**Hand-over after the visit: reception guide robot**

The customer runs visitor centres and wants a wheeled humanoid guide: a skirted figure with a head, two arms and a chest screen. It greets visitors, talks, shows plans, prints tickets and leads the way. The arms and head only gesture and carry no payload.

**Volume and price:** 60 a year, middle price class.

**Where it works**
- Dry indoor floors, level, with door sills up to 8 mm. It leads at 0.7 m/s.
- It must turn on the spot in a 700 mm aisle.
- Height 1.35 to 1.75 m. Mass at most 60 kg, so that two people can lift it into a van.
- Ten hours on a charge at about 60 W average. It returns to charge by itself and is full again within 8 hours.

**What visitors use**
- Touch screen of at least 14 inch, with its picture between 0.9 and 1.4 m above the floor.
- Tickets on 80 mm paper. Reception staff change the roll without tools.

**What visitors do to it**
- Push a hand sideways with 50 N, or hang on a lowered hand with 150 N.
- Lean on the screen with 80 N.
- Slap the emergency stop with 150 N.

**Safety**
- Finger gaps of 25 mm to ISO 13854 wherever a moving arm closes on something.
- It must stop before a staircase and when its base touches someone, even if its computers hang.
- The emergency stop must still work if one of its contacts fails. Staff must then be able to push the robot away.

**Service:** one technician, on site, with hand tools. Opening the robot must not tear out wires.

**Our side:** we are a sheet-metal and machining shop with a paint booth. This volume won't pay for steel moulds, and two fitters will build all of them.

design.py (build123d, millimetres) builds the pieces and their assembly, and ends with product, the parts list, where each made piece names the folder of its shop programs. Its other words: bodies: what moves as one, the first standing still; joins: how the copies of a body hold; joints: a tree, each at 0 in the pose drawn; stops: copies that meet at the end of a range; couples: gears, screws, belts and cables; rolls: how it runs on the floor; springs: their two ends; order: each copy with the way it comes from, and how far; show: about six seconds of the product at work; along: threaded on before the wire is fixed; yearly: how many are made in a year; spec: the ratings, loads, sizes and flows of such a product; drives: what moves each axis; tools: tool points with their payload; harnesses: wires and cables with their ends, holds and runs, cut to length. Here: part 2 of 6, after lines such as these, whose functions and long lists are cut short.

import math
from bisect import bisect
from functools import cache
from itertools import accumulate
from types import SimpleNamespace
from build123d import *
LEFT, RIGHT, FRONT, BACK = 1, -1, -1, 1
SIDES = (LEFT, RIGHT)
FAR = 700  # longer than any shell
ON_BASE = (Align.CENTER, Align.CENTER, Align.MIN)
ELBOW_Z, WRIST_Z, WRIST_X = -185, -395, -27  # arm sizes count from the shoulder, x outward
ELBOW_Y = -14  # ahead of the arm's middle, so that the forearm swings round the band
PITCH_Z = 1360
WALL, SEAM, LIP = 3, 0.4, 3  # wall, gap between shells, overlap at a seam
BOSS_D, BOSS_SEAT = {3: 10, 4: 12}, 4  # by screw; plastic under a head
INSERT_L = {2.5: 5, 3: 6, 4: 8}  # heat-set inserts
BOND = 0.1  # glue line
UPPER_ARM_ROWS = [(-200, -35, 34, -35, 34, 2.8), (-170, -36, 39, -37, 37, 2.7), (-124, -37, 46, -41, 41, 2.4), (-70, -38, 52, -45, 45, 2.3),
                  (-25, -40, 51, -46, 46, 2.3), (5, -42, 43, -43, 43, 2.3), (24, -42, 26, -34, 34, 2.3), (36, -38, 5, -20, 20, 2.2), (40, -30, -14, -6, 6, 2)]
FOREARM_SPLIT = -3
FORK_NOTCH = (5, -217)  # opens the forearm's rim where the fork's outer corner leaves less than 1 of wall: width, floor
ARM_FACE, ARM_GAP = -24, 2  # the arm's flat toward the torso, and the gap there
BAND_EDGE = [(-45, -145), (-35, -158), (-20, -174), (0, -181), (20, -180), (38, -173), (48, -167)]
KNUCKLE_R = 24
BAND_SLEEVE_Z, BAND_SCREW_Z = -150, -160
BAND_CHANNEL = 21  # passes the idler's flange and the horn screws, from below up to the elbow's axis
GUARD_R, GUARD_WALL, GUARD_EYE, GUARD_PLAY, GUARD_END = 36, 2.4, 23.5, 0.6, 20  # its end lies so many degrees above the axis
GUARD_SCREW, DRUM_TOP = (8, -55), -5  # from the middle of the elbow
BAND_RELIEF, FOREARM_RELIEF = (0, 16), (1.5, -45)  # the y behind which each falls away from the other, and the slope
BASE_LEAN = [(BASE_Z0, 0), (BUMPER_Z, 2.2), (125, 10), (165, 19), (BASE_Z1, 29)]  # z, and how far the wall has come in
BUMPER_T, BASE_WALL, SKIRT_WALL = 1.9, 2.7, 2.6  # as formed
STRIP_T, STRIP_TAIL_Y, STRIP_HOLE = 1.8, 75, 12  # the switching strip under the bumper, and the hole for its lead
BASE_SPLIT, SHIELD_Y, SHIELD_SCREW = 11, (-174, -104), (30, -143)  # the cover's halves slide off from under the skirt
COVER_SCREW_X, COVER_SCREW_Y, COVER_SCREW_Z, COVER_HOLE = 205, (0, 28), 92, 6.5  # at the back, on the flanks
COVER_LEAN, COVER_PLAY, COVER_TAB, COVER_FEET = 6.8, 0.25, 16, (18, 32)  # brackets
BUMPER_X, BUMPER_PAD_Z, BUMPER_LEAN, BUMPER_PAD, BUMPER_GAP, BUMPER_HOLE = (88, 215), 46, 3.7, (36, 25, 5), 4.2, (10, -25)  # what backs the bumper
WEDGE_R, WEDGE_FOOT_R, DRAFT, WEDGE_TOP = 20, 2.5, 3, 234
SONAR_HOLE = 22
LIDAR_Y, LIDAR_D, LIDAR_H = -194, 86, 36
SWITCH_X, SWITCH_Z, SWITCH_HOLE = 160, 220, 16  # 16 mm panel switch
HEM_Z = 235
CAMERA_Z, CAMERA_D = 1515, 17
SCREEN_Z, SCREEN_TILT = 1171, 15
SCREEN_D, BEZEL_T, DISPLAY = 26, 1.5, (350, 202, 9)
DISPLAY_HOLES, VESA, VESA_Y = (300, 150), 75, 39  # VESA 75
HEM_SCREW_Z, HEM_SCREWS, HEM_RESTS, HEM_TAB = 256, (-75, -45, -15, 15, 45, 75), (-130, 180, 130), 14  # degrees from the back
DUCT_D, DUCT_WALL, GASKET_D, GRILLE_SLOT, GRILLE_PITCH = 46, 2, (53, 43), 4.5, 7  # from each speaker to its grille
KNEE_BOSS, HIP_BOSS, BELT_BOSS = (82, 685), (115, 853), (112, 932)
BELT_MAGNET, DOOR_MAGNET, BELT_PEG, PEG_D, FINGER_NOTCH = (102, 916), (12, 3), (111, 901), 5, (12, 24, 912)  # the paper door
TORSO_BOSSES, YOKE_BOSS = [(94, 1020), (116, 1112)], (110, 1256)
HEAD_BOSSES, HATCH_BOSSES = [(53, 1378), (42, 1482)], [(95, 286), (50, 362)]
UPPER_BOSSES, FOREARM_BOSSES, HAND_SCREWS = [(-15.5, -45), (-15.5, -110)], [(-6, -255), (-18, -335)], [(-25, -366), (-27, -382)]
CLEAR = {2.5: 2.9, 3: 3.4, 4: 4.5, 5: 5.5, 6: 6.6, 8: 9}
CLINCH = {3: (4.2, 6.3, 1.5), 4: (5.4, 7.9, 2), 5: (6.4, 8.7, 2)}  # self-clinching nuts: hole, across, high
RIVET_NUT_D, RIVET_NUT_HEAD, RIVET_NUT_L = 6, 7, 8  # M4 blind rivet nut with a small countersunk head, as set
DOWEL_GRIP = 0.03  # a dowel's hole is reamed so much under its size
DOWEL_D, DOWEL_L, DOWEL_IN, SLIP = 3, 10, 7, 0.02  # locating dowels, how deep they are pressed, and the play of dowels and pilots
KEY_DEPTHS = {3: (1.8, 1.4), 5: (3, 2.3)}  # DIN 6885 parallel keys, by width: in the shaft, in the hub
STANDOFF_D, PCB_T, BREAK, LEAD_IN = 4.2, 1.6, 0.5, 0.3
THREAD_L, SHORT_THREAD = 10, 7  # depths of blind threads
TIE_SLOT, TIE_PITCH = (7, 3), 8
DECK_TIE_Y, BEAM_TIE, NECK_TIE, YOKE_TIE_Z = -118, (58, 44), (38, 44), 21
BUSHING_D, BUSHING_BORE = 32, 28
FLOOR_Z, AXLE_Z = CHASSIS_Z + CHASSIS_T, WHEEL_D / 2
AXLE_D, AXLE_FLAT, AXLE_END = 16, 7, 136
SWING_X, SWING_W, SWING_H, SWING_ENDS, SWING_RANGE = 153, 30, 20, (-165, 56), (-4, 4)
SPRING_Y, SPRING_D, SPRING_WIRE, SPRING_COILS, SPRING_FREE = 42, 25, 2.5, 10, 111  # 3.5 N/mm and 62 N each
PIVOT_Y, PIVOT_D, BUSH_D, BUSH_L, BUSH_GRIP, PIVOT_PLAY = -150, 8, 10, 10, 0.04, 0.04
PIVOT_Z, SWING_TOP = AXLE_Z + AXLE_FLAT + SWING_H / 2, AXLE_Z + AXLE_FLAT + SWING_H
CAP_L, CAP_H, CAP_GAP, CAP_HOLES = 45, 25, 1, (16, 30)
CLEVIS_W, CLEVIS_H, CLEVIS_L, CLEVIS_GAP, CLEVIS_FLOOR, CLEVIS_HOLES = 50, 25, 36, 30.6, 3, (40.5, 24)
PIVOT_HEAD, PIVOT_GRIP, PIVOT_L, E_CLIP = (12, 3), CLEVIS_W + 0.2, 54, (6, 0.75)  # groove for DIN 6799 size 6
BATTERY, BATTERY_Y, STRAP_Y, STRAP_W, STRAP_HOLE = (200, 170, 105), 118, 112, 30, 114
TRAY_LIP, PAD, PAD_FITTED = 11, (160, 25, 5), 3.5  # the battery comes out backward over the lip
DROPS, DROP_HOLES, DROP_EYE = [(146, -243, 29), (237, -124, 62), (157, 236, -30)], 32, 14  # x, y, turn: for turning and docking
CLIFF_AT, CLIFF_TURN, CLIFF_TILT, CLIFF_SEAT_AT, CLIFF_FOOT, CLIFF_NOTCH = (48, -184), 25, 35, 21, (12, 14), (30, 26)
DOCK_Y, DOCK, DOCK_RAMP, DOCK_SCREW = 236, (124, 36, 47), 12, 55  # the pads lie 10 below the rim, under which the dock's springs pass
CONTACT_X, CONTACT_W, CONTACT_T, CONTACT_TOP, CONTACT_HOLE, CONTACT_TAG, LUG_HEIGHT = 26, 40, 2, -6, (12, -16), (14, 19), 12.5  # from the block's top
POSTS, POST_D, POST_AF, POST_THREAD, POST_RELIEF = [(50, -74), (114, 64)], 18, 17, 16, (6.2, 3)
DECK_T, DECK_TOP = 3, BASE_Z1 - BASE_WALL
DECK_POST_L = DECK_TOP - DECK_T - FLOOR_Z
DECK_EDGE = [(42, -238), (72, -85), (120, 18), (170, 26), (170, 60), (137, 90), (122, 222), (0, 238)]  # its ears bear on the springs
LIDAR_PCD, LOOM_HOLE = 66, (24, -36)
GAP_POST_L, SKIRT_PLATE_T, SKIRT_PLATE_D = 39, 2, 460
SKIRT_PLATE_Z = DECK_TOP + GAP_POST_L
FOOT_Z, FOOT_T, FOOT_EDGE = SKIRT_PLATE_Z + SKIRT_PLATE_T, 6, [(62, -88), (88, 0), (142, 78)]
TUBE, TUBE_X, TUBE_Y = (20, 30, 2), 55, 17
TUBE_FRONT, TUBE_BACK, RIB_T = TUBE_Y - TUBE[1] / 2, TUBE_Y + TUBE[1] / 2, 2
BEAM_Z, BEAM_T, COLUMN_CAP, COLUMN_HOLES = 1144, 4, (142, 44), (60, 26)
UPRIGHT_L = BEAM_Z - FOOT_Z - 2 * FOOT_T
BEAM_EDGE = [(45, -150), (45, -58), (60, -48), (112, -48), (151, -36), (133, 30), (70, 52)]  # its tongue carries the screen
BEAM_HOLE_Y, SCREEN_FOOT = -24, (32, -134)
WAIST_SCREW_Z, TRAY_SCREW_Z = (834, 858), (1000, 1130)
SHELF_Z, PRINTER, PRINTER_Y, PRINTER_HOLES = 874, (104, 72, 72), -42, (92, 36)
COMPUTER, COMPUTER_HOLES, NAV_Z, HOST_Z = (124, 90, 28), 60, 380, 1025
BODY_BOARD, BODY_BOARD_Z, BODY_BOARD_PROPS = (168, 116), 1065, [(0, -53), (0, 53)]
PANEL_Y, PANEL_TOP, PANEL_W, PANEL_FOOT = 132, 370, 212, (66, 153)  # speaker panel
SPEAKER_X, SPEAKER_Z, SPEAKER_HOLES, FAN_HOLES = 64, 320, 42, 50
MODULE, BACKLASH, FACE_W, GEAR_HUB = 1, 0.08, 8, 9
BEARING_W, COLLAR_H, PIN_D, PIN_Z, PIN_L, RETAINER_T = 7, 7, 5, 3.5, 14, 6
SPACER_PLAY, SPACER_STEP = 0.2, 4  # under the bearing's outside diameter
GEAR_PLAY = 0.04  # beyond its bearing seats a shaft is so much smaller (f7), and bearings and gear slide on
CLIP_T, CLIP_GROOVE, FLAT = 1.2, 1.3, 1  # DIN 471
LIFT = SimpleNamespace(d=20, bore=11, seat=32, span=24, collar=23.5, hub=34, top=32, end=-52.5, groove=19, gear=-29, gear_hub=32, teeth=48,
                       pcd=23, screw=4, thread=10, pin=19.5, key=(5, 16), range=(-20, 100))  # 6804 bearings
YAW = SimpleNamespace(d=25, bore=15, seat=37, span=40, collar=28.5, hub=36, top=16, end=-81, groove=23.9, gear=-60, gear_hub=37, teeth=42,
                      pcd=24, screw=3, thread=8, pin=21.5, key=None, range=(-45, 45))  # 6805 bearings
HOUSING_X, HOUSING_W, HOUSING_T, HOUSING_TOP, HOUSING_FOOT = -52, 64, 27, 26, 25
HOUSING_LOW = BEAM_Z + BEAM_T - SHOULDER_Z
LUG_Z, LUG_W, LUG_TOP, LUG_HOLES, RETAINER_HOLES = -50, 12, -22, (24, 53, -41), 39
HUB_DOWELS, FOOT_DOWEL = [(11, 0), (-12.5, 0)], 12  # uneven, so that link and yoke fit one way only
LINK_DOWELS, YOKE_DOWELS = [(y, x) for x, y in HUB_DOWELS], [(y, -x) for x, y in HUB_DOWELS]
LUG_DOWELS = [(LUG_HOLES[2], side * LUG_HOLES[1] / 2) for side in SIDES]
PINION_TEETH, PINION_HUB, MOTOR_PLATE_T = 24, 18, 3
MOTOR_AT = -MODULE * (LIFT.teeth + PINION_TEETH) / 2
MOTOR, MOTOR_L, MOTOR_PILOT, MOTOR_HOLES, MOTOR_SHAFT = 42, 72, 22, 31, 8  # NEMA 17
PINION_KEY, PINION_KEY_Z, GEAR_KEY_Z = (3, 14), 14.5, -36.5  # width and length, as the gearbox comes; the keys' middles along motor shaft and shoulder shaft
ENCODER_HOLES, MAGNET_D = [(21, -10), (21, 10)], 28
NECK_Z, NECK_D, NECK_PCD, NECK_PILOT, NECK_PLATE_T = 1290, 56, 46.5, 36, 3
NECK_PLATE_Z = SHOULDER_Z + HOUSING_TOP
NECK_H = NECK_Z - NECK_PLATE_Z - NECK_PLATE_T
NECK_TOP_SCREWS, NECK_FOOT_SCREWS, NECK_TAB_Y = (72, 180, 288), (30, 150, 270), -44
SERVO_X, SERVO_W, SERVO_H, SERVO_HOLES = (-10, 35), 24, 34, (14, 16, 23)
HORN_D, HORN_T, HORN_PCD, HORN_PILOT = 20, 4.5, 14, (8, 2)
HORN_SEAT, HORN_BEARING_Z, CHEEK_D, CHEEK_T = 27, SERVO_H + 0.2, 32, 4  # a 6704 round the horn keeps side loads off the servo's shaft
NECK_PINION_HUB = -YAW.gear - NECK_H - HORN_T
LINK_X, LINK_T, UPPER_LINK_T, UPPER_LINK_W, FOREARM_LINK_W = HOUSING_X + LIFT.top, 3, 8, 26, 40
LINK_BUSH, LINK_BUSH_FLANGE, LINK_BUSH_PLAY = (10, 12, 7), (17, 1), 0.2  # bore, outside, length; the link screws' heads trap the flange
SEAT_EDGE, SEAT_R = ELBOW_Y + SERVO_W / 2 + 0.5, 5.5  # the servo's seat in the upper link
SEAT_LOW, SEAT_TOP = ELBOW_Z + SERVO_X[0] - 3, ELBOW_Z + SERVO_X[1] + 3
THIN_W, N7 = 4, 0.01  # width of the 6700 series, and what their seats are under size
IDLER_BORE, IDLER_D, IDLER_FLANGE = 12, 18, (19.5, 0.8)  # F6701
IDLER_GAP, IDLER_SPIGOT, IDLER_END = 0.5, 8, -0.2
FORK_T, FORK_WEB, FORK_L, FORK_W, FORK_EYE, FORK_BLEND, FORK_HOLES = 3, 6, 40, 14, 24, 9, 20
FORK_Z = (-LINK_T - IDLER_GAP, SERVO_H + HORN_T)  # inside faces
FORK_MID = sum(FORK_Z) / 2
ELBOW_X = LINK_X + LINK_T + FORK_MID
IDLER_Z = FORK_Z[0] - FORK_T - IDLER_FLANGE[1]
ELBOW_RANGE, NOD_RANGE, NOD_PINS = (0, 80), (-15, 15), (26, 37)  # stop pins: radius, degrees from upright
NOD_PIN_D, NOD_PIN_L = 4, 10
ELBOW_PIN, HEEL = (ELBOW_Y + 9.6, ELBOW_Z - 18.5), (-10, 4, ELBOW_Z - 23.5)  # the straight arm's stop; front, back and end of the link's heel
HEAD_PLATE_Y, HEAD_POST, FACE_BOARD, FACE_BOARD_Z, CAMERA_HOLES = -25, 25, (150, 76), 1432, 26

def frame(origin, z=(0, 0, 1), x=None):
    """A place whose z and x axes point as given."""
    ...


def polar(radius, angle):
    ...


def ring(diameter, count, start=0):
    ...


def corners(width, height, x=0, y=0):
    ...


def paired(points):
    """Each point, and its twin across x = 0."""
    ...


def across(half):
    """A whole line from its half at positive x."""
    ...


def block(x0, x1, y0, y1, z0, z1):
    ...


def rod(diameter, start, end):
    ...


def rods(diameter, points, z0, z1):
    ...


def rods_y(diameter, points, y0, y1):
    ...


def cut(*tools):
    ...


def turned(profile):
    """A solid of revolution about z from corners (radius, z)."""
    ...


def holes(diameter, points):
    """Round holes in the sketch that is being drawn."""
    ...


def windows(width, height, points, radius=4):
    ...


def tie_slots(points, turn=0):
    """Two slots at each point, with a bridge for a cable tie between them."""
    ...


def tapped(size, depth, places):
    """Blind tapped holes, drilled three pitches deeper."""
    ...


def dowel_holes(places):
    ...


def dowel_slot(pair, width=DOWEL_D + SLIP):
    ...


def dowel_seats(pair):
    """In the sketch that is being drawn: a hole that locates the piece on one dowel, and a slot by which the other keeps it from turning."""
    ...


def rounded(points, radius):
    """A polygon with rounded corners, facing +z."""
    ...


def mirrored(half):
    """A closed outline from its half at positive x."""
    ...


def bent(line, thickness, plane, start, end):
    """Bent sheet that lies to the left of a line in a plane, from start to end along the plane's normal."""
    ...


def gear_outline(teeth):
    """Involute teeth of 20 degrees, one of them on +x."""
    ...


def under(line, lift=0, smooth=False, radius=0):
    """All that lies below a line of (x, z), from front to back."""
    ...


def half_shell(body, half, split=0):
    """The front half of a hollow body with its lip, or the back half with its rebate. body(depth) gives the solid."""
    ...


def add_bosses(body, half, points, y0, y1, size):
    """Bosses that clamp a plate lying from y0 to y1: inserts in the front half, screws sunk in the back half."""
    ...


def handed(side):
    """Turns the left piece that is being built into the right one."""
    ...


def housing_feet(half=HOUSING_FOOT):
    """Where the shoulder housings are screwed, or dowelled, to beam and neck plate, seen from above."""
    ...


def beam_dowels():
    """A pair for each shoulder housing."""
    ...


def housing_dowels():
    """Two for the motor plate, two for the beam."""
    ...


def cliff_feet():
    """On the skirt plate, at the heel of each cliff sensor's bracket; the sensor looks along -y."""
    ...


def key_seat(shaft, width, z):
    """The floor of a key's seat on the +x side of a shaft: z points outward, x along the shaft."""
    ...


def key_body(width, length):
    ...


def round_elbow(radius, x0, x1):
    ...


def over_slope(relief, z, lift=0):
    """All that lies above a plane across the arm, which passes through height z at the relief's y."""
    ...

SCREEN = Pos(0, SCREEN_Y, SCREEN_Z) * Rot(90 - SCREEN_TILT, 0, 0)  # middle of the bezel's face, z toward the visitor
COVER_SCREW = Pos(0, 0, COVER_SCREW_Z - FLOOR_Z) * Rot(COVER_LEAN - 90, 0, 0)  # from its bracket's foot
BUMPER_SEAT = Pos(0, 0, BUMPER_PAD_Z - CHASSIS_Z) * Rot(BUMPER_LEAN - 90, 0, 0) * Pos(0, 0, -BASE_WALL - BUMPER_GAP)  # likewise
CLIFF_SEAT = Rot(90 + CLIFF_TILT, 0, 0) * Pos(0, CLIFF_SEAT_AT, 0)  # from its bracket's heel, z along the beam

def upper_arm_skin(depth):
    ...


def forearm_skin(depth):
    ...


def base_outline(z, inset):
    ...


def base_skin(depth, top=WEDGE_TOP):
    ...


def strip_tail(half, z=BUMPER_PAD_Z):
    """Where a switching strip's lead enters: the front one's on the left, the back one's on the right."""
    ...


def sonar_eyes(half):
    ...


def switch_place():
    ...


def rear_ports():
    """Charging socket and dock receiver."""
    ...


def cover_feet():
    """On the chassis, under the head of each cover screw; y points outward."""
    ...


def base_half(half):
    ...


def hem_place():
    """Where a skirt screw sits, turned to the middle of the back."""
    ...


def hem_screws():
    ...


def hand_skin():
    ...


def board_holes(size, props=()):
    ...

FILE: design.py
def make_axle_cap():
    """Origin on the axle."""
    top = AXLE_FLAT - CAP_GAP
    with BuildPart() as cap:
        with BuildSketch(Plane.YZ):
            with Locations((0, top - CAP_H / 2)):
                Rectangle(CAP_L, CAP_H)
            with Locations((0, AXLE_D / 2)):
                SlotCenterToCenter(AXLE_D, AXLE_D, rotation=90, mode=Mode.SUBTRACT)
        extrude(amount=SWING_W / 2, both=True)
        with Locations(*corners(*CAP_HOLES)):
            Hole(5 / 2)
    return cap.part


def make_pivot_block():
    """Origin under the pivot."""
    with BuildPart() as clevis:
        with BuildSketch():
            Rectangle(CLEVIS_W, CLEVIS_L)
            holes(CLEAR[5], corners(*CLEVIS_HOLES))
        extrude(amount=CLEVIS_H)
        with Locations((0, 0, CLEVIS_FLOOR)):
            Box(CLEVIS_GAP, CLEVIS_L, CLEVIS_H, align=ON_BASE, mode=Mode.SUBTRACT)
        with Locations(*[frame((side * CLEVIS_W / 2, 0, PIVOT_Z - FLOOR_Z), (side, 0, 0)) for side in SIDES]):
            CounterSinkHole(PIVOT_D / 2, PIVOT_D / 2 + BREAK, counter_sink_angle=90)
    return clevis.part


def make_pivot_pin():
    r, (root, width) = (PIVOT_D - PIVOT_PLAY) / 2, E_CLIP
    with BuildPart() as pin:
        add(turned([(0, 0), (r, 0), (r, -PIVOT_GRIP), (root / 2, -PIVOT_GRIP), (root / 2, -PIVOT_GRIP - width), (r, -PIVOT_GRIP - width),
                    (r, BREAK - PIVOT_L), (r - BREAK, -PIVOT_L), (0, -PIVOT_L)]))
        Cylinder(PIVOT_HEAD[0] / 2, PIVOT_HEAD[1], align=ON_BASE)
    return pin.part


def make_tube(outer, bore, length):
    with BuildPart() as tube:
        Cylinder(outer / 2, length, align=ON_BASE)
        Hole(bore / 2)
    return tube.part


def make_battery_tray():
    half = BATTERY[1] / 2 + RIB_T + 0.5
    with BuildPart() as tray:
        add(bent([(-half, TRAY_LIP), (-half, 0), (half, 0), (half, TRAY_LIP)], RIB_T, Plane.YZ, -80, 80))
        with BuildSketch():
            with Locations((0, STRAP_Y - BATTERY_Y)):
                RectangleRounded(2 * STRAP_HOLE + 18, STRAP_W, 3)
            holes(CLEAR[5], paired([(STRAP_HOLE, STRAP_Y - BATTERY_Y)]))
        extrude(amount=RIB_T)
    return tray.part


def make_battery_strap():
    x, height = BATTERY[0] / 2 + 0.5, BATTERY[2] + PAD_FITTED
    with BuildPart() as strap:
        add(bent(across([(x, height), (x, 0), (STRAP_HOLE + 9, 0)]), RIB_T, Plane.XZ, -STRAP_W / 2, STRAP_W / 2))
        with Locations(*paired([(STRAP_HOLE, 0)])):
            Hole(CLEAR[5] / 2)
    return strap.part


def contact_screws():
    return paired([(CONTACT_X + x, z) for x, z in paired([CONTACT_HOLE])])


def make_contact_block():
    """Hangs under the chassis, and only carries the contacts: no electrical joint bears on it."""
    width, half, height = DOCK[0], DOCK[1] / 2, DOCK[2]
    with BuildPart() as holder:
        with BuildSketch(Plane.YZ):
            Polygon((-half, 0), (-half, 2 - height), (2 - half, -height), (half - DOCK_RAMP, -height), (half, DOCK_RAMP - height), (half, 0), align=None)
        extrude(amount=width / 2, both=True)
        with BuildSketch():
            with Locations((0, 4)):
                RectangleRounded(width - 28, 2 * half - 16, 3)
        extrude(amount=DOCK_RAMP - height, mode=Mode.SUBTRACT)
        cut(*rods_y(4, contact_screws(), -half, INSERT_L[3] + 2 - half), *rods(5, paired([(DOCK_SCREW, 0)]), -INSERT_L[4] - 2, 0))
    return holder.part


def make_dock_contact():
    """One strip: a ramp and a smooth pad for the dock's spring, and a tag through the chassis for the ring terminal."""
    front, low, back = -DOCK[1] / 2 - CONTACT_T, -DOCK[2] - CONTACT_T, DOCK[1] / 2
    ramp = DOCK_RAMP - CONTACT_T
    with BuildPart() as contact:
        add(bent([(front, CONTACT_TOP), (front, low), (back - ramp, low), (back, low + ramp)], CONTACT_T, Plane.YZ, -CONTACT_W / 2, CONTACT_W / 2))
        with BuildSketch(Plane.XZ.offset(-front)):
            RectangleRounded(CONTACT_TAG[0], 2 * CONTACT_TAG[1], 4)
        extrude(amount=-CONTACT_T)
        cut(*rods_y(CLEAR[3], paired([CONTACT_HOLE]), front, 0), *rods_y(CLINCH[4][0], [(0, LUG_HEIGHT)], front, 0))
    return contact.part


def make_deck_post():
    with BuildPart() as post:
        Cylinder(POST_D / 2, DECK_POST_L, align=ON_BASE)
        chamfer(post.edges().filter_by(GeomType.CIRCLE), BREAK)
        tapped(8, POST_THREAD + 2, [Pos(0, 0, DECK_POST_L), Rot(180, 0, 0)])
    return post.part


def make_gap_post():
    with BuildPart() as post:
        with BuildSketch():
            RegularPolygon(POST_AF / 2, 6, major_radius=False)
        extrude(amount=GAP_POST_L)
        relief, width = POST_RELIEF
        add(turned([(0, 0), (relief / 2, 0), (relief / 2, -width), (4, -width), (4, 1 - POST_THREAD), (3, -POST_THREAD), (0, -POST_THREAD)]))
        tapped(8, POST_THREAD, [Pos(0, 0, GAP_POST_L)])
    return post.part


def make_deck():
    with BuildPart() as deck:
        with BuildSketch():
            add(rounded(mirrored(DECK_EDGE), 15))
            windows(170, 170, [(0, 95)], 20)
            holes(CLEAR[8], paired(POSTS))
            holes(BUSHING_D, paired([LOOM_HOLE]) + [(0, LIDAR_Y)])
            holes(CLEAR[3], [(x, LIDAR_Y + y) for x, y in ring(LIDAR_PCD, 4, 45)])
            holes(3, paired([SHIELD_SCREW]))
            holes(4, paired([(SWING_X, SPRING_Y)]))
            tie_slots([(0, DECK_TIE_Y)])
        extrude(amount=DECK_T)
    return deck.part


def make_cover_bracket():
    seat = COVER_SCREW * Pos(0, 0, -BASE_WALL - COVER_PLAY)
    top = (seat * Pos(0, -COVER_TAB / 2, 0)).position
    heel = top.Y + top.Z * math.tan(math.radians(COVER_LEAN))
    with BuildPart() as bracket:
        add(bent([(-COVER_FEET[1] - 7, 0), (heel, 0), (top.Y, top.Z)], LINK_T, Plane.YZ, -COVER_TAB / 2, COVER_TAB / 2))
        cut(*rods(CLEAR[4], [(0, -y) for y in COVER_FEET], 0, LINK_T))
        with Locations(seat):
            Hole(CLINCH[5][0] / 2, LINK_T)
    return bracket.part


def make_bumper_bracket():
    """Leads a kick on the bumper through a foam pad into the chassis."""
    tip, half = (BUMPER_SEAT * Pos(0, BUMPER_PAD[1] / 2, 0)).position, BUMPER_PAD[0] / 2
    heel = tip.Y + tip.Z * math.tan(math.radians(BUMPER_LEAN))
    with BuildPart() as bracket:
        add(bent([(tip.Y, tip.Z), (heel, 0), (BUMPER_HOLE[1] - 7, 0)], LINK_T, Plane.YZ, -half, half))
        cut(*rods(CLEAR[4], paired([BUMPER_HOLE]), -LINK_T, 0))
    return bracket.part


@cache
def base_shell():
    with BuildPart() as shell:
        add(base_skin(0))
        cut(base_skin(BASE_WALL, WEDGE_TOP + 1))
    return shell.part


def base_ports(half):
    """Size and place of each hole in the wall of a half."""
    fixings = [(COVER_HOLE, foot * COVER_SCREW) for foot in cover_feet() if (foot.position.Y - BASE_SPLIT) * half > 0]
    panel = [(SWITCH_HOLE + 0.5, port) for port in [switch_place(), *rear_ports()] if half == BACK]
    return fixings + panel + [(SONAR_HOLE, eye) for eye in sonar_eyes(half)] + [(STRIP_HOLE, strip_tail(half))]


def make_base_cover(half):
    """The front half has a slot, by which it slides past the lidar."""
    with BuildPart() as cover:
        add(base_shell())
        if half == FRONT:
            with BuildSketch(Plane.XY.offset(DECK_TOP - 5)):
                with Locations((0, (LIDAR_Y + SHIELD_Y[1]) / 2)):
                    SlotCenterToCenter(SHIELD_Y[1] - LIDAR_Y, LIDAR_D + 2, rotation=90)
            extrude(amount=2 * LIDAR_H, mode=Mode.SUBTRACT)
        cut(*[rod(size, (0, 0, -7), (0, 0, 6)).moved(place) for size, place in base_ports(half)])
        add(base_half(half), mode=Mode.INTERSECT)
    return cover.part


def make_lidar_shield():
    """Fills that slot behind the lidar."""
    half = LIDAR_D / 2 + 1 - 2 * SEAM
    with BuildPart() as shield:
        add(base_shell() & block(-half, half, *SHIELD_Y, DECK_TOP - 5, HEM_Z))
        cut(*rods(LIDAR_D + 2, [(0, LIDAR_Y)], DECK_TOP - 5, HEM_Z), *rods(CLEAR[3], paired([SHIELD_SCREW]), DECK_TOP - 5, HEM_Z))
    return shield.part


def rim_band(half, gap, thickness):
    """A band round the cover's rim, at a gap from it."""
    with BuildPart() as band:
        add(Solid.make_loft([base_outline(z, inset - gap - thickness) for z, inset in BASE_LEAN[:2]]))
        cut(Solid.make_loft([base_outline(z, inset - gap) for z, inset in BASE_LEAN[:2]]))
        add(base_half(half), mode=Mode.INTERSECT)
    return band.part


def make_bumper(half):
    """A thin rub rail that floats on the switching strip: a touch anywhere along it closes the strip."""
    return rim_band(half, STRIP_T + 2 * BOND, BUMPER_T)


def make_switching_strip(half):
    return rim_band(half, BOND, STRIP_T)


# ==== Column

def make_skirt_plate():
    """Its tabs lean in with the skirt, which sits on them."""
    seat = hem_place() * Pos(0, 0, -SKIRT_WALL - BOND)
    top, middle = (seat * Pos(0, 8, 0)).position, seat.position
    heel = middle + (middle - top) * ((middle.Z - SKIRT_PLATE_Z) / (top.Z - middle.Z))
    tab = bent([(SKIRT_PLATE_D / 2 - 5, 0), (heel.Y, 0), (top.Y, top.Z - SKIRT_PLATE_Z)], SKIRT_PLATE_T, Plane.YZ, -HEM_TAB / 2, HEM_TAB / 2)
    with BuildPart() as plate:
        with BuildSketch():
            Circle(SKIRT_PLATE_D / 2)
            holes(CLEAR[8], paired(POSTS))
            windows(2 * LOOM_HOLE[0] + 46, 46, [(0, LOOM_HOLE[1])], 15)
            windows(50, 22, paired([(0, 104), (62, 104)]), 8)  # air from the base
            holes(CLINCH[4][0], paired([PANEL_FOOT]) + cliff_screws())
            windows(CLIFF_NOTCH[0], 60, [foot * Pos(0, -CLIFF_NOTCH[1] - 30) for foot in cliff_feet()])
        extrude(amount=SKIRT_PLATE_T)
        add([tab.rotate(Axis.Z, angle) for angle in HEM_SCREWS + HEM_RESTS])
        with Locations(*[Pos(0, 0, -SKIRT_PLATE_Z) * place for place in hem_screws()]):
            Hole(CLINCH[4][0] / 2, 6)
    return plate.part


def cliff_screws():
    return [tuple((foot * Pos(x, y)).position)[:2] for foot in cliff_feet() for x, y in paired([CLIFF_FOOT])]


def make_cliff_bracket():
    tip, half = (CLIFF_SEAT * Pos(0, 10, 0)).position, DROP_HOLES / 2 + 7
    with BuildPart() as bracket:
        add(bent([(tip.Y, tip.Z), (0, 0), (CLIFF_FOOT[1] + 7, 0)], RIB_T, Plane.YZ, -half, half))
        cut(*rods(CLEAR[4], paired([CLIFF_FOOT]), 0, RIB_T))
        with BuildSketch(Plane(CLIFF_SEAT)):
            RectangleRounded(16, 10, 2)  # for the plug
            with Locations(*paired([(DROP_HOLES / 2, 0)])):
                Circle(CLINCH[3][0] / 2)
        extrude(amount=-RIB_T, mode=Mode.SUBTRACT)
    return bracket.part


def make_column_foot():
    with BuildPart() as foot:
        with BuildSketch():
            add(rounded(mirrored(FOOT_EDGE), 10))
            holes(CLEAR[8], paired(POSTS) + paired([(TUBE_X, TUBE_Y)]))  # the last two vent the tubes
            holes(BUSHING_D, paired([LOOM_HOLE]))
        extrude(amount=FOOT_T)
    return foot.part


def upright_holes():
    """Heights of the rivet nuts in the front and in the back wall."""
    return {FRONT: [KNEE_BOSS[1], *WAIST_SCREW_Z, HOST_Z - COMPUTER_HOLES / 2, HOST_Z + COMPUTER_HOLES / 2],
            BACK: [NAV_Z - COMPUTER_HOLES / 2, NAV_Z + COMPUTER_HOLES / 2, *TRAY_SCREW_Z]}


def make_upright():
    width, depth, wall = TUBE
    with BuildPart() as tube:
        with BuildSketch():
            RectangleRounded(width, depth, wall + 1)
            RectangleRounded(width - 2 * wall, depth - 2 * wall, 1, mode=Mode.SUBTRACT)
        extrude(amount=UPRIGHT_L)
        with Locations(*[frame((0, half * depth / 2, z - FOOT_Z - FOOT_T), (0, half, 0)) for half, heights in upright_holes().items() for z in heights]):
            CounterSinkHole(RIVET_NUT_D / 2, RIVET_NUT_HEAD / 2, 2 * wall, 90)
    return tube.part


def make_column_cap():
    with BuildPart() as cap:
        with BuildSketch():
            RectangleRounded(*COLUMN_CAP, 6)
            holes(5, corners(*COLUMN_HOLES))
        extrude(amount=FOOT_T)
    return cap.part


def make_knee_rib():
    with BuildPart() as rib:
        with BuildSketch():
            SlotCenterToCenter(2 * KNEE_BOSS[0], 18)
            holes(CLEAR[4], paired([(KNEE_BOSS[0], 0), (TUBE_X, 0)]))
        extrude(amount=RIB_T)
    return rib.part


def make_waist_bracket():
    """Carries hips and belt; its shelf carries the printer."""
    low, half, root = WAIST_SCREW_Z[0] - 8, PRINTER[0] / 2, SHELF_Z - 7
    with BuildPart() as bracket:
        with BuildSketch(Plane.XZ):
            add(rounded(mirrored([(HIP_BOSS[0] + 8, low), (BELT_BOSS[0] + 8, BELT_BOSS[1] + 8), (BELT_BOSS[0] - 12, BELT_BOSS[1] + 8), (half + 22, root)]), 5))
            holes(CLEAR[4], paired([HIP_BOSS] + [(TUBE_X, z) for z in WAIST_SCREW_Z]))
            holes(CLINCH[4][0], paired([BELT_BOSS]))
            holes(PEG_D + 0.6, paired([BELT_PEG]))
        extrude(amount=-RIB_T)
        add(bent([(RIB_T, root - 2), (RIB_T, SHELF_Z), (PRINTER_Y - PRINTER[1] / 2 + 4, SHELF_Z)], RIB_T, Plane.YZ, -half, half))
        cut(*rods(CLEAR[3], corners(*PRINTER_HOLES, 0, PRINTER_Y), root, SHELF_Z))
    return bracket.part


def make_board_tray():
    (x0, z0), (x1, z1) = [(x, z - BODY_BOARD_Z) for x, z in TORSO_BOSSES]
    low, high = (z - BODY_BOARD_Z for z in TRAY_SCREW_Z)
    with BuildPart() as tray:
        with BuildSketch():
            add(rounded(mirrored([(TUBE_X + 30, low - 8), (x0 + 7, z0 - 8), (x1 + 11, z1 + 8), (TUBE_X + 12, high + 7)]), 5))
            holes(CLEAR[4], paired([(x0, z0), (x1, z1), (TUBE_X, low), (TUBE_X, high)]))
            holes(STANDOFF_D, board_holes(BODY_BOARD, BODY_BOARD_PROPS))
            windows(70, 80, [(0, 0)], 10)
        extrude(amount=RIB_T)
    return tray.part


def make_speaker_panel():
    with BuildPart() as panel:
        add(bent([(PANEL_Y, PANEL_TOP), (PANEL_Y, FOOT_Z), (PANEL_FOOT[1] + 9, FOOT_Z)], RIB_T, Plane.YZ, -PANEL_W / 2, PANEL_W / 2))
        speakers = paired([(SPEAKER_X, SPEAKER_Z)])
        fixings = [p for x, z in speakers for p in corners(SPEAKER_HOLES, SPEAKER_HOLES, x, z)] + corners(FAN_HOLES, FAN_HOLES, 0, SPEAKER_Z)
        for diameter, points in ((DUCT_D, speakers), (56, [(0, SPEAKER_Z)]), (CLINCH[3][0], fixings), (CLINCH[4][0], paired(HATCH_BOSSES))):
            cut(*rods_y(diameter, points, PANEL_Y, PANEL_Y + RIB_T))
        cut(*rods(CLEAR[4], paired([PANEL_FOOT]), FOOT_Z, FOOT_Z + RIB_T))
    return panel.part


def make_shoulder_beam():
    with BuildPart() as beam:
        with BuildSketch():
            add(rounded(mirrored(BEAM_EDGE), 4))
            holes(CLEAR[5], corners(*COLUMN_HOLES, 0, TUBE_Y) + housing_feet() + paired([SCREEN_FOOT]))
            for pair in beam_dowels():
                dowel_seats(pair)
            holes(BUSHING_D, [(0, BEAM_HOLE_Y)])
            tie_slots(paired([BEAM_TIE]) + [NECK_TIE])
        extrude(amount=BEAM_T)
    return beam.part


def make_screen_bracket():
    floor = BEAM_Z + BEAM_T
    top = (SCREEN * Pos(0, VESA_Y + VESA / 2 + 8, -SCREEN_D)).position
    heel = top.Y - (top.Z - floor) * math.tan(math.radians(SCREEN_TILT))
    with BuildPart() as bracket:
        add(bent([(top.Y, top.Z), (heel, floor), (SCREEN_FOOT[1] + 28, floor)], LINK_T, Plane.YZ, -VESA / 2 - 8, VESA / 2 + 8))
        cut(*rods(CLINCH[5][0], paired([SCREEN_FOOT]), floor, floor + LINK_T))
        with Locations(SCREEN * Pos(0, VESA_Y, -SCREEN_D)):
            Hole(25, LINK_T)
            with Locations(*corners(VESA, VESA)):
                Hole(CLINCH[4][0] / 2, LINK_T)
    return bracket.part


# ==== Shoulders and neck

def make_hollow_shaft(s):
    r, seat, bore, clip = (s.d - GEAR_PLAY) / 2, s.d / 2, s.bore / 2, s.gear - FACE_W - GEAR_HUB
    with BuildPart() as shaft:
        add(turned([(bore + BREAK, s.end), (r - BREAK, s.end), (r, s.end + BREAK), (r, clip - CLIP_GROOVE), (s.groove / 2, clip - CLIP_GROOVE),
                    (s.groove / 2, clip), (r, clip), (r, -s.span), (seat, LEAD_IN - s.span), (seat, 0), (s.collar / 2, 0), (s.collar / 2, COLLAR_H), (s.hub / 2, COLLAR_H),
                    (s.hub / 2, s.top - BREAK), (s.hub / 2 - BREAK, s.top), (bore + BREAK, s.top), (bore, s.top - BREAK), (bore, s.end + BREAK)]))
        if s.key:
            cut(key_body(*s.key).moved(key_seat(s.d, s.key[0], GEAR_KEY_Z)))
        else:
            cut(block(seat - FLAT, seat, -r, r, clip + 1.5, clip + GEAR_HUB - 1.5))  # flat for the gear's set screw
        cut(rod(PIN_D - DOWEL_GRIP, (0, 0, PIN_Z), (s.hub, 0, PIN_Z)))
        tapped(s.screw, s.thread, [Pos(x, y, s.top) for x, y in ring(s.pcd, 4, 45)])
        dowel_holes([Pos(x, y, s.top) for x, y in HUB_DOWELS])
    return shaft.part


def make_shoulder_shaft():
    return make_hollow_shaft(LIFT)


def make_neck_spindle():
    return make_hollow_shaft(YAW)


def make_gear(teeth, bore, hub, key, nose=None):
    """Teeth from z = 0 down, then the hub with its set screw over the keyway; a nose (diameter, length) reaches up to the bearing."""
    with BuildPart() as gear:
        extrude(gear_outline(teeth), -FACE_W)
        add(rod(hub, (0, 0, -FACE_W), (0, 0, -FACE_W - GEAR_HUB)))
        if nose:
            Cylinder(nose[0] / 2, nose[1], align=ON_BASE)
        with Locations((0, 0, nose[1] if nose else 0)):
            CounterSinkHole(bore / 2, bore / 2 + LEAD_IN, counter_sink_angle=90)
        if key:
            cut(block(0, bore / 2 + KEY_DEPTHS[key[0]][1], -key[0] / 2, key[0] / 2, -FAR, FAR))
        cut(rod(4, (0, 0, -FACE_W - GEAR_HUB / 2), (hub, 0, -FACE_W - GEAR_HUB / 2)))
    return gear.part


def make_shoulder_gear():
    return make_gear(LIFT.teeth, LIFT.d, LIFT.gear_hub, LIFT.key, (LIFT.collar, -LIFT.gear - LIFT.span))


def make_neck_gear():
    return make_gear(YAW.teeth, YAW.d, YAW.gear_hub, YAW.key, (YAW.collar, -YAW.gear - YAW.span))


def make_shoulder_pinion():
    return make_gear(PINION_TEETH, MOTOR_SHAFT, PINION_HUB, PINION_KEY)


def make_neck_pinion():
    """Origin on the servo's horn, in whose bore its spigot centres it."""
    with BuildPart() as pinion:
        Cylinder(HORN_D / 2 + 0.5, NECK_PINION_HUB, align=ON_BASE)
        Cylinder((HORN_PILOT[0] - SLIP) / 2, HORN_PILOT[1], align=(Align.CENTER, Align.CENTER, Align.MAX))
        chamfer(pinion.edges().group_by(Axis.Z)[0], LEAD_IN)
        extrude(Pos(0, 0, NECK_PINION_HUB) * gear_outline(YAW.teeth), FACE_W)
        with PolarLocations(HORN_PCD / 2, 4, 45):
            Hole(CLEAR[3] / 2)
    return pinion.part


def make_shoulder_spacer():
    return make_tube(LIFT.seat - SPACER_PLAY, LIFT.seat - SPACER_STEP, LIFT.span - 2 * BEARING_W)


def make_neck_spacer():
    return make_tube(YAW.seat - SPACER_PLAY, YAW.seat - SPACER_STEP, YAW.span - 2 * BEARING_W)


def make_shoulder_inner_spacer():
    return make_tube(LIFT.collar, LIFT.d + SPACER_PLAY, LIFT.span - 2 * BEARING_W)


def make_neck_inner_spacer():
    return make_tube(YAW.collar, YAW.d + SPACER_PLAY, YAW.span - 2 * BEARING_W)


def bearing_bore(s, through):
    return turned([(0, 0), (s.seat / 2 + BREAK, 0), (s.seat / 2, -BREAK), (s.seat / 2, -s.span), (through / 2, -s.span), (through / 2, s.end), (0, s.end)])

def make_shoulder_housing():
    """z is the shaft's axis, x points up."""
    with BuildPart() as housing:
        add(block(HOUSING_LOW, HOUSING_TOP, -HOUSING_W / 2, HOUSING_W / 2, -HOUSING_T, 0))
        add([block(HOUSING_LOW, LUG_TOP, side * HOUSING_W / 2, side * (HOUSING_W / 2 - LUG_W), LUG_Z, -HOUSING_T) for side in SIDES])
        cut(bearing_bore(LIFT, LIFT.seat - SPACER_STEP))
        tapped(3, SHORT_THREAD, [Pos(x, y, 0) for x, y in corners(RETAINER_HOLES, RETAINER_HOLES)])
        tapped(4, THREAD_L, [frame((x, y, LUG_Z), (0, 0, -1)) for x, y in corners(*LUG_HOLES)])
        tapped(5, THREAD_L, [frame((x, side * HOUSING_FOOT, -HOUSING_T / 2), (x, 0, 0)) for x in (HOUSING_LOW, HOUSING_TOP) for side in SIDES])
        dowel_holes(housing_dowels())
    return housing.part


def stop_slot(s, start, end):
    """The retainer's bore, with the arc in which the stop pin runs two degrees past the range."""
    bore, reach = s.seat / 2 - 1.5, s.pin + 1
    middle, half = (start + end) / 2, (end - start) / 2 + 2
    (a, b), (c, d) = ([polar(r, middle + way * (half + math.degrees(math.asin(PIN_D / 2 / r)))) for way in (-1, 1)] for r in (reach, bore))
    return Face(Wire([Edge.make_three_point_arc(a, polar(reach, middle), b), Edge.make_line(b, d),
                      Edge.make_three_point_arc(d, polar(bore, middle + 180), c), Edge.make_line(c, a)]))


def make_shoulder_retainer():
    """Turned over for the right arm."""
    with BuildPart() as retainer:
        with BuildSketch():
            RectangleRounded(RETAINER_HOLES + 12, RETAINER_HOLES + 12, 6)
            cut(stop_slot(LIFT, -LIFT.range[1], -LIFT.range[0]))
            holes(CLEAR[3], corners(RETAINER_HOLES, RETAINER_HOLES))
        extrude(amount=RETAINER_T)
    return retainer.part


def make_neck_retainer():
    with BuildPart() as retainer:
        with BuildSketch():
            Circle(NECK_D / 2 + 1)
            cut(stop_slot(YAW, *YAW.range))
            holes(CLEAR[3], [polar(NECK_PCD / 2, angle) for angle in NECK_TOP_SCREWS])
        extrude(amount=RETAINER_T)
    return retainer.part


def make_motor_plate():
    with BuildPart() as plate:
        with BuildSketch():
            with Locations(((HOUSING_LOW + HOUSING_TOP) / 2, 0)):
                RectangleRounded(HOUSING_TOP - HOUSING_LOW - 1, HOUSING_W + 2, 4)
            holes(MAGNET_D + 3, [(0, 0)])
            holes(MOTOR_PILOT + SLIP, [(MOTOR_AT, 0)])
            dowel_seats(LUG_DOWELS)
            holes(CLEAR[3], corners(MOTOR_HOLES, MOTOR_HOLES, MOTOR_AT))
            holes(CLEAR[4], corners(*LUG_HOLES))
            holes(3, ENCODER_HOLES)
        extrude(amount=MOTOR_PLATE_T)
    return plate.part


def make_neck_plate():
    """Ties the shoulder housings together; its two bores set the neck gears' centres, its two tabs hold the top of the torso."""
    x, z = YOKE_BOSS[0], YOKE_BOSS[1] - NECK_PLATE_Z
    servo = MODULE * YAW.teeth
    with BuildPart() as plate:
        with BuildSketch():
            RectangleRounded(300, 72, 6)
            holes(CLEAR[5], housing_feet())
            holes(NECK_PILOT + SLIP, [(0, 0)])
            holes(CLEAR[4], [polar(NECK_PCD / 2, angle - 90) for angle in NECK_FOOT_SCREWS])
            holes(HORN_SEAT - N7, [(servo, 0)])
            holes(CLEAR[3], [(servo + u, v) for u, v in corners(*SERVO_HOLES)])
            windows(60, 36, [(-70, 0)], 10)
        extrude(amount=NECK_PLATE_T)
        add([bent([(NECK_TAB_Y, z + 7), (NECK_TAB_Y, 0), (NECK_TAB_Y + 12, 0)], NECK_PLATE_T, Plane.YZ, side * x - 8, side * x + 8) for side in SIDES])
        cut(*rods_y(CLEAR[4], paired([(x, z)]), -FAR, 0))
    return plate.part


def make_neck_housing():
    with BuildPart() as housing:
        add(turned([(0, 0), (NECK_D / 2 - BREAK, 0), (NECK_D / 2, -BREAK), (NECK_D / 2, -NECK_H), (NECK_PILOT / 2, -NECK_H),
                    (NECK_PILOT / 2, -NECK_H - 2), (NECK_PILOT / 2 - BREAK, -NECK_H - 2 - BREAK), (0, -NECK_H - 2 - BREAK)]))
        cut(bearing_bore(YAW, YAW.seat - 5))
        tapped(3, THREAD_L, [Pos(*polar(NECK_PCD / 2, angle)) for angle in NECK_TOP_SCREWS])
        tapped(4, THREAD_L, [frame((*polar(NECK_PCD / 2, angle), -NECK_H), (0, 0, -1)) for angle in NECK_FOOT_SCREWS])
    return housing.part


def nod_pins():
    return [polar(NOD_PINS[0], 90 + side * NOD_PINS[1]) for side in SIDES]


def make_neck_yoke():
    """Origin on the spindle's top."""
    axis, back = PITCH_Z - NECK_Z - YAW.top, -FORK_MID - LINK_T
    with BuildPart() as yoke:
        add(bent([(back, axis - 16), (back, 0), (YAW.hub / 2 - 2, 0)], LINK_T, Plane.XZ, -16, 16))
        with BuildSketch(Plane((back, 0, axis), (0, 1, 0), (1, 0, 0))):
            add(rounded([(-21, -20), (21, -20), (SERVO_X[1] + 1, -14), (SERVO_X[1] + 1, 14), (20, 27), (-21, 27)], 3))
            holes(CLEAR[3], corners(*SERVO_HOLES))
            holes(IDLER_SPIGOT, [(0, 0)])
            holes(NOD_PIN_D - DOWEL_GRIP, nod_pins())
        extrude(amount=LINK_T)
        with BuildSketch(Plane.YZ.offset(back)):
            with Locations(*paired([(TIE_PITCH / 2, YOKE_TIE_Z)])):
                SlotOverall(*TIE_SLOT, rotation=90)
        extrude(amount=LINK_T, mode=Mode.SUBTRACT)
        cut(*rods(YAW.bore, [(0, 0)], 0, LINK_T), *rods(CLEAR[YAW.screw], ring(YAW.pcd, 4, 45), 0, LINK_T))
        cut(*rods(DOWEL_D + SLIP, YOKE_DOWELS[:1], 0, LINK_T))
        extrude(dowel_slot(YOKE_DOWELS), LINK_T, mode=Mode.SUBTRACT)
    return yoke.part


def fork_outline():
    with BuildSketch() as outline:
        Rectangle(FORK_L, FORK_W, align=(Align.MAX, Align.CENTER))
        Circle(FORK_EYE / 2)
        fillet(outline.vertices().group_by(Axis.X)[1], FORK_BLEND)
    return outline.sketch.face()


def fork_threads():
    return [(-FORK_L, 0, FORK_MID + side * FORK_HOLES / 2) for side in SIDES]


def make_servo_fork():
    """For both elbows and the head: one leg on the horn, the other on the idler bearing."""
    idler, horn = FORK_Z
    with BuildPart() as fork:
        extrude(Pos(0, 0, idler - FORK_T) * fork_outline(), horn - idler + 2 * FORK_T)
        cut(block(FORK_WEB - FORK_L, FORK_EYE, -FORK_EYE, FORK_EYE, idler, horn))
        cut(*rods(IDLER_D - N7, [(0, 0)], idler - FORK_T, idler), *rods(CLEAR[3], ring(HORN_PCD, 4, 45), horn, horn + FORK_T))
        cut(*[rod(3, (x, y, z), (x + FORK_WEB, y, z)) for x, y, z in fork_threads()])
    return fork.part


def make_idler_pin():
    """Its spigot stands in the link; the screw only keeps it there."""
    seat, spigot, bore = (IDLER_BORE + N7) / 2, (IDLER_SPIGOT - SLIP) / 2, CLEAR[3] / 2
    with BuildPart() as pin:
        add(turned([(bore, IDLER_Z), (seat, IDLER_Z), (seat, -LINK_T - LEAD_IN), (seat - LEAD_IN, -LINK_T), (spigot, -LINK_T), (spigot, IDLER_END - LEAD_IN),
                    (spigot - LEAD_IN, IDLER_END), (bore, IDLER_END)]))
    return pin.part


def make_elbow_cheek():
    """Lies on the servo's case and holds the bearing round its horn."""
    with BuildPart() as cheek:
        with BuildSketch():
            RectangleRounded(SERVO_X[1], SERVO_W + 2, 3, align=(Align.MIN, Align.CENTER))
            Circle(CHEEK_D / 2)
            holes(HORN_SEAT - N7, [(0, 0)])
            holes(CLEAR[3], corners(*SERVO_HOLES))
        extrude(amount=CHEEK_T)
    return cheek.part


def make_head_plate():
    """Stands on the fork; carries face board, camera and both head shells."""
    (x0, z0), (x1, z1), foot = *HEAD_BOSSES, PITCH_Z + FORK_L
    half, top = FACE_BOARD[0] / 2 + 2, FACE_BOARD_Z + FACE_BOARD[1] / 2 + 2
    with BuildPart() as plate:
        with BuildSketch(Plane.XZ.offset(-HEAD_PLATE_Y)):
            add(rounded(mirrored([(30, foot + 10), (x0 - 9, z0 - 7), (x0 + 9, z0 - 7), (half, foot - 8), (half, top), (x1 + 4, z1 + 8), (21, z1 + 8), (21, CAMERA_Z + 9)]), 3))
            holes(CLEAR[3], paired(HEAD_BOSSES))
            holes(STANDOFF_D, [(x, FACE_BOARD_Z + z) for x, z in board_holes(FACE_BOARD)] + paired([(CAMERA_HOLES / 2, CAMERA_Z)]))
            windows(30, 40, paired([(43, FACE_BOARD_Z + 8)]), 6)
            tie_slots([(0, FACE_BOARD_Z + 8)])
        extrude(amount=-LINK_T)
        add(bent([(HEAD_PLATE_Y, foot + 13), (HEAD_PLATE_Y, foot), (FORK_W / 2, foot)], LINK_T, Plane.YZ, -22, 22))
        cut(*rods(CLEAR[3], paired([(FORK_HOLES / 2, 0)]), foot, foot + LINK_T))
    return plate.part


# ==== Arms: links, forks and stops bear 50 N on the palm at 0.6 of yield; it puts 290 N on elbow bearings that bear 530 and 730 N

def make_upper_link(side):
    half, front, end = UPPER_LINK_W / 2, ELBOW_Y - SERVO_W / 2 - 1, ELBOW_Z + SERVO_X[0]
    with BuildPart() as link:
        with BuildSketch(Plane.YZ.offset(LINK_X)):
            add(rounded([(-half, 0), (-half, SEAT_TOP + 27), (front, SEAT_TOP + 7), (front, end), (HEEL[0], end), (HEEL[0], HEEL[2]), HEEL[1:], (half, end), (half, 0)], 4))
            Circle(LIFT.hub / 2 + 1)
            holes(LINK_BUSH[1] + LINK_BUSH_PLAY, [(0, 0)])
            holes(CLEAR[LIFT.screw], ring(LIFT.pcd, 4, 45))
            dowel_seats(LINK_DOWELS)
            holes(CLEAR[3], [(ELBOW_Y + v, ELBOW_Z + u) for u, v in corners(*SERVO_HOLES)])
            holes(IDLER_SPIGOT, [(ELBOW_Y, ELBOW_Z)])
            holes(NOD_PIN_D - DOWEL_GRIP, [ELBOW_PIN])
        extrude(amount=UPPER_LINK_T)
        with BuildSketch(Plane.YZ.offset(LINK_X + LINK_T)):
            with Locations((SEAT_EDGE, SEAT_TOP)):
                RectangleRounded(100, SEAT_TOP - SEAT_LOW, SEAT_R, align=Align.MAX)
        extrude(amount=UPPER_LINK_T, mode=Mode.SUBTRACT)
        with BuildSketch(Plane.YZ.offset(LINK_X + UPPER_LINK_T)):
            Circle((LINK_BUSH_FLANGE[0] + LINK_BUSH_PLAY) / 2)
        extrude(amount=-LINK_BUSH_FLANGE[1], mode=Mode.SUBTRACT)
        cut(*rods_y(CLEAR[3], UPPER_BOSSES, -half, half))
        tapped(3, SHORT_THREAD, [frame((UPPER_BOSSES[0][0], half, BAND_SCREW_Z), (0, 1, 0))])
        handed(side)
    return link.part


def forearm_screws():
    return [(ELBOW_X + side * FORK_HOLES / 2, ELBOW_Y) for side in SIDES]


def make_forearm_link(side):
    top, back, half = ELBOW_Z - FORK_L, FOREARM_SPLIT + LINK_T, FOREARM_LINK_W / 2
    with BuildPart() as link:
        with BuildSketch(Plane.XZ.offset(-FOREARM_SPLIT)) as blade:
            Polygon((half, top - 12), (-half, top - 12), (WRIST_X - 9, WRIST_Z + 7), (WRIST_X + 9, WRIST_Z + 7), align=None)
            fillet(blade.vertices().group_by(Axis.Y)[0], 3)
            holes(CLEAR[3], FOREARM_BOSSES + HAND_SCREWS)
            holes(3, [(ELBOW_X + x, ELBOW_Z + z) for x, z in paired([GUARD_SCREW])])
        extrude(amount=-LINK_T)
        add(bent([(back, top - 12), (back, top), (ELBOW_Y - FORK_W / 2, top)], LINK_T, Plane.YZ, -half, half))
        cut(*rods(CLEAR[3], forearm_screws(), top - LINK_T, top))
        handed(side)
    return link.part


@cache
def make_upper_arm(side, half):
    with BuildPart() as shell:
        if side == LEFT:
            add(half_shell(upper_arm_skin, half))
            cut(under(BAND_EDGE, smooth=True), rod(LIFT.hub + 2, (ARM_FACE - 5, 0, 0), (LINK_X, 0, 0)))
            add_bosses(upper_arm_skin, half, UPPER_BOSSES, -UPPER_LINK_W / 2, UPPER_LINK_W / 2, 3)
        else:
            add(make_upper_arm(LEFT, half).mirror(Plane.YZ))
    return shell.part


@cache
def make_forearm(side, half):
    x0, x1 = (LINK_X + LINK_T + z for z in FORK_Z)
    with BuildPart() as shell:
        if side == LEFT:
            add(half_shell(forearm_skin, half, FOREARM_SPLIT))
            if half == FRONT:
                ahead, (notch, floor) = ELBOW_Y - FORK_W / 2 - 0.6, FORK_NOTCH
                cut(block(x0 - FORK_T - 0.6, x1 + FORK_T + 0.6, ahead, FAR, ELBOW_Z - FORK_L, ELBOW_Z))
                cut(block(x1, FAR, ahead, ahead + notch, floor, ELBOW_Z), block(x1, FAR, FOREARM_SPLIT, FAR, floor, ELBOW_Z))  # the lip ends at the same height
            else:
                cut(round_elbow(GUARD_R + GUARD_PLAY, x0 - FORK_T - GUARD_PLAY, x1 + FORK_T + GUARD_PLAY))
            split(bisect_by=Plane.XY.offset(WRIST_Z + SEAM), keep=Keep.TOP)
            add_bosses(forearm_skin, half, FOREARM_BOSSES, FOREARM_SPLIT, FOREARM_SPLIT + LINK_T, 3)
        else:
            add(make_forearm(LEFT, half).mirror(Plane.YZ))
    return shell.part


@cache
def make_elbow_band(side):
    """A cuff, open in front for the fork and below for the guard, and screwed to the link; its sleeve lies inside the upper arm."""
    x0, x1 = (LINK_X + LINK_T + z for z in FORK_Z)
    low, behind, screw = UPPER_ARM_ROWS[0][0], ELBOW_Y + SERVO_W / 2 + 0.5, [(UPPER_BOSSES[0][0], BAND_SCREW_Z)]
    with BuildPart() as band:
        if side == LEFT:
            add(upper_arm_skin(0) & under(BAND_EDGE, -SEAM, smooth=True) & over_slope(BAND_RELIEF, low))
            floor = band.faces().filter_by(GeomType.PLANE).filter_by(lambda face: face.normal_at().Z < -0.9)
            fillet(floor.edges().filter_by(GeomType.LINE, reverse=True), 3)
            add(upper_arm_skin(WALL + SEAM) & block(-FAR, FAR, -FAR, FAR, low + 6, BAND_SLEEVE_Z) & over_slope(BAND_RELIEF, low, 6))
            cut(upper_arm_skin(WALL + SEAM + 1.8) & block(-FAR, FAR, -FAR, FAR, low + WALL, 0) & over_slope(BAND_RELIEF, low, WALL))
            cut(block(x0 - FORK_T - 0.6, x1 + FORK_T + 0.6, -FAR, behind, -FAR, 0))
            inner, outer = x0 - FORK_T - 3.2, x1 + FORK_T + 2.2
            with BuildSketch(Plane.YZ.offset(inner)):
                SlotCenterPoint((ELBOW_Y, low), (ELBOW_Y, ELBOW_Z), BAND_CHANNEL)
            extrude(amount=outer - inner, mode=Mode.SUBTRACT)
            cut(round_elbow(GUARD_R + GUARD_PLAY, x0 - FORK_T - GUARD_PLAY, x1 + FORK_T + GUARD_PLAY))
            add(upper_arm_skin(WALL + 1) & rods_y(BOSS_D[3], screw, UPPER_LINK_W / 2, FAR)[0])
            cut(*rods_y(CLEAR[3], screw, 0, FAR))
            cut(*rods_y(6.5, screw, UPPER_LINK_W / 2 + BOSS_SEAT, FAR))
        else:
            add(make_elbow_band(LEFT).mirror(Plane.YZ))
    return band.part


def make_elbow_knuckle(side):
    """Covers the servo's end between the fork's legs; its drum shuts the back of the elbow."""
    x0, x1 = (LINK_X + LINK_T + z for z in FORK_Z)
    end, screw, drum = ELBOW_Z + SERVO_X[0], [((x0 + x1) / 2, ELBOW_Y)], GUARD_R - GUARD_WALL - GUARD_PLAY
    with BuildPart() as knuckle:
        with BuildSketch(Plane((x0 + 0.6, ELBOW_Y, ELBOW_Z), (0, 1, 0), (1, 0, 0))) as outline:
            Polygon((-21, -KNUCKLE_R), (SERVO_W / 2, -KNUCKLE_R), (SERVO_W / 2, KNUCKLE_R), (-21, KNUCKLE_R), align=None)
            fillet(outline.vertices().sort_by_distance((-FAR, -FAR))[0], 21)
        extrude(amount=x1 - x0 - 1.2)
        add(under(BAND_EDGE, -SEAM, smooth=True), mode=Mode.INTERSECT)
        add(round_elbow(drum, x0 + 0.6, x1 - 0.6) & block(-FAR, FAR, ELBOW_Y + FORK_W / 2, FAR, -FAR, ELBOW_Z + DRUM_TOP))
        cut(block(-FAR, FAR, ELBOW_Y - SERVO_W / 2 - 1.3, SEAT_EDGE, end, 0), *rods(CLEAR[3], screw, end - BOSS_SEAT, end), *rods(6.5, screw, -FAR, end - BOSS_SEAT))
        cut(round_elbow(drum - GUARD_WALL, x0, LINK_X + UPPER_LINK_T + 0.5) & block(-FAR, FAR, HEEL[0] - 4.5, FAR, -FAR, 0))
        with BuildSketch(Plane((x1, ELBOW_Y, ELBOW_Z + KNUCKLE_R / 2), (0, 1, 0), (1, 0, 0))):
            SlotCenterToCenter(KNUCKLE_R, CHEEK_D + 1, rotation=90)
        extrude(amount=-HORN_T - 0.5, mode=Mode.SUBTRACT)
        handed(side)
    return knuckle.part


def make_elbow_guard():
    """For both arms. Origin in the middle of the elbow; its tab is screwed to the back of the forearm link."""
    half, link = (FORK_Z[1] - FORK_Z[0]) / 2 + FORK_T, FOREARM_SPLIT + LINK_T - ELBOW_Y
    (x, z), edge = GUARD_SCREW, 5
    with BuildPart() as guard:
        add(rod(2 * GUARD_R, (-half, 0, 0), (half, 0, 0)))
        fillet(guard.edges().filter_by(GeomType.CIRCLE), 2)
        add(block(-x - edge, x + edge, link, link + WALL, z - edge, -GUARD_EYE))
        cut(rod(2 * (GUARD_R - GUARD_WALL), (GUARD_WALL - half, 0, 0), (half - GUARD_WALL, 0, 0)), rod(2 * GUARD_EYE, (-half, 0, 0), (half, 0, 0)))
        split(bisect_by=Plane.ZX.offset(FORK_W / 2 + GUARD_PLAY), keep=Keep.TOP)
        split(bisect_by=Plane.XY.rotated((GUARD_END, 0, 0)), keep=Keep.BOTTOM)
        cut(*rods_y(CLEAR[3], paired([GUARD_SCREW]), link, link + WALL))
    return guard.part


@cache
def make_hand(side):
    with BuildPart() as hand:
        if side == LEFT:
            add(hand_skin())
            add(rods(36, [(WRIST_X, FOREARM_SPLIT)], WRIST_Z - 2, WRIST_Z + 1) + rods(41, [(WRIST_X, FOREARM_SPLIT)], WRIST_Z + 1, WRIST_Z + 5))
            add(block(WRIST_X - 8, WRIST_X + 10, FOREARM_SPLIT - 11, FOREARM_SPLIT, WRIST_Z + 5, HAND_SCREWS[0][1] + 7))
            cut(*rods_y(4, HAND_SCREWS, FOREARM_SPLIT - INSERT_L[3] - 2, FOREARM_SPLIT))
        else:
            add(make_hand(LEFT).mirror(Plane.YZ))
    return hand.part
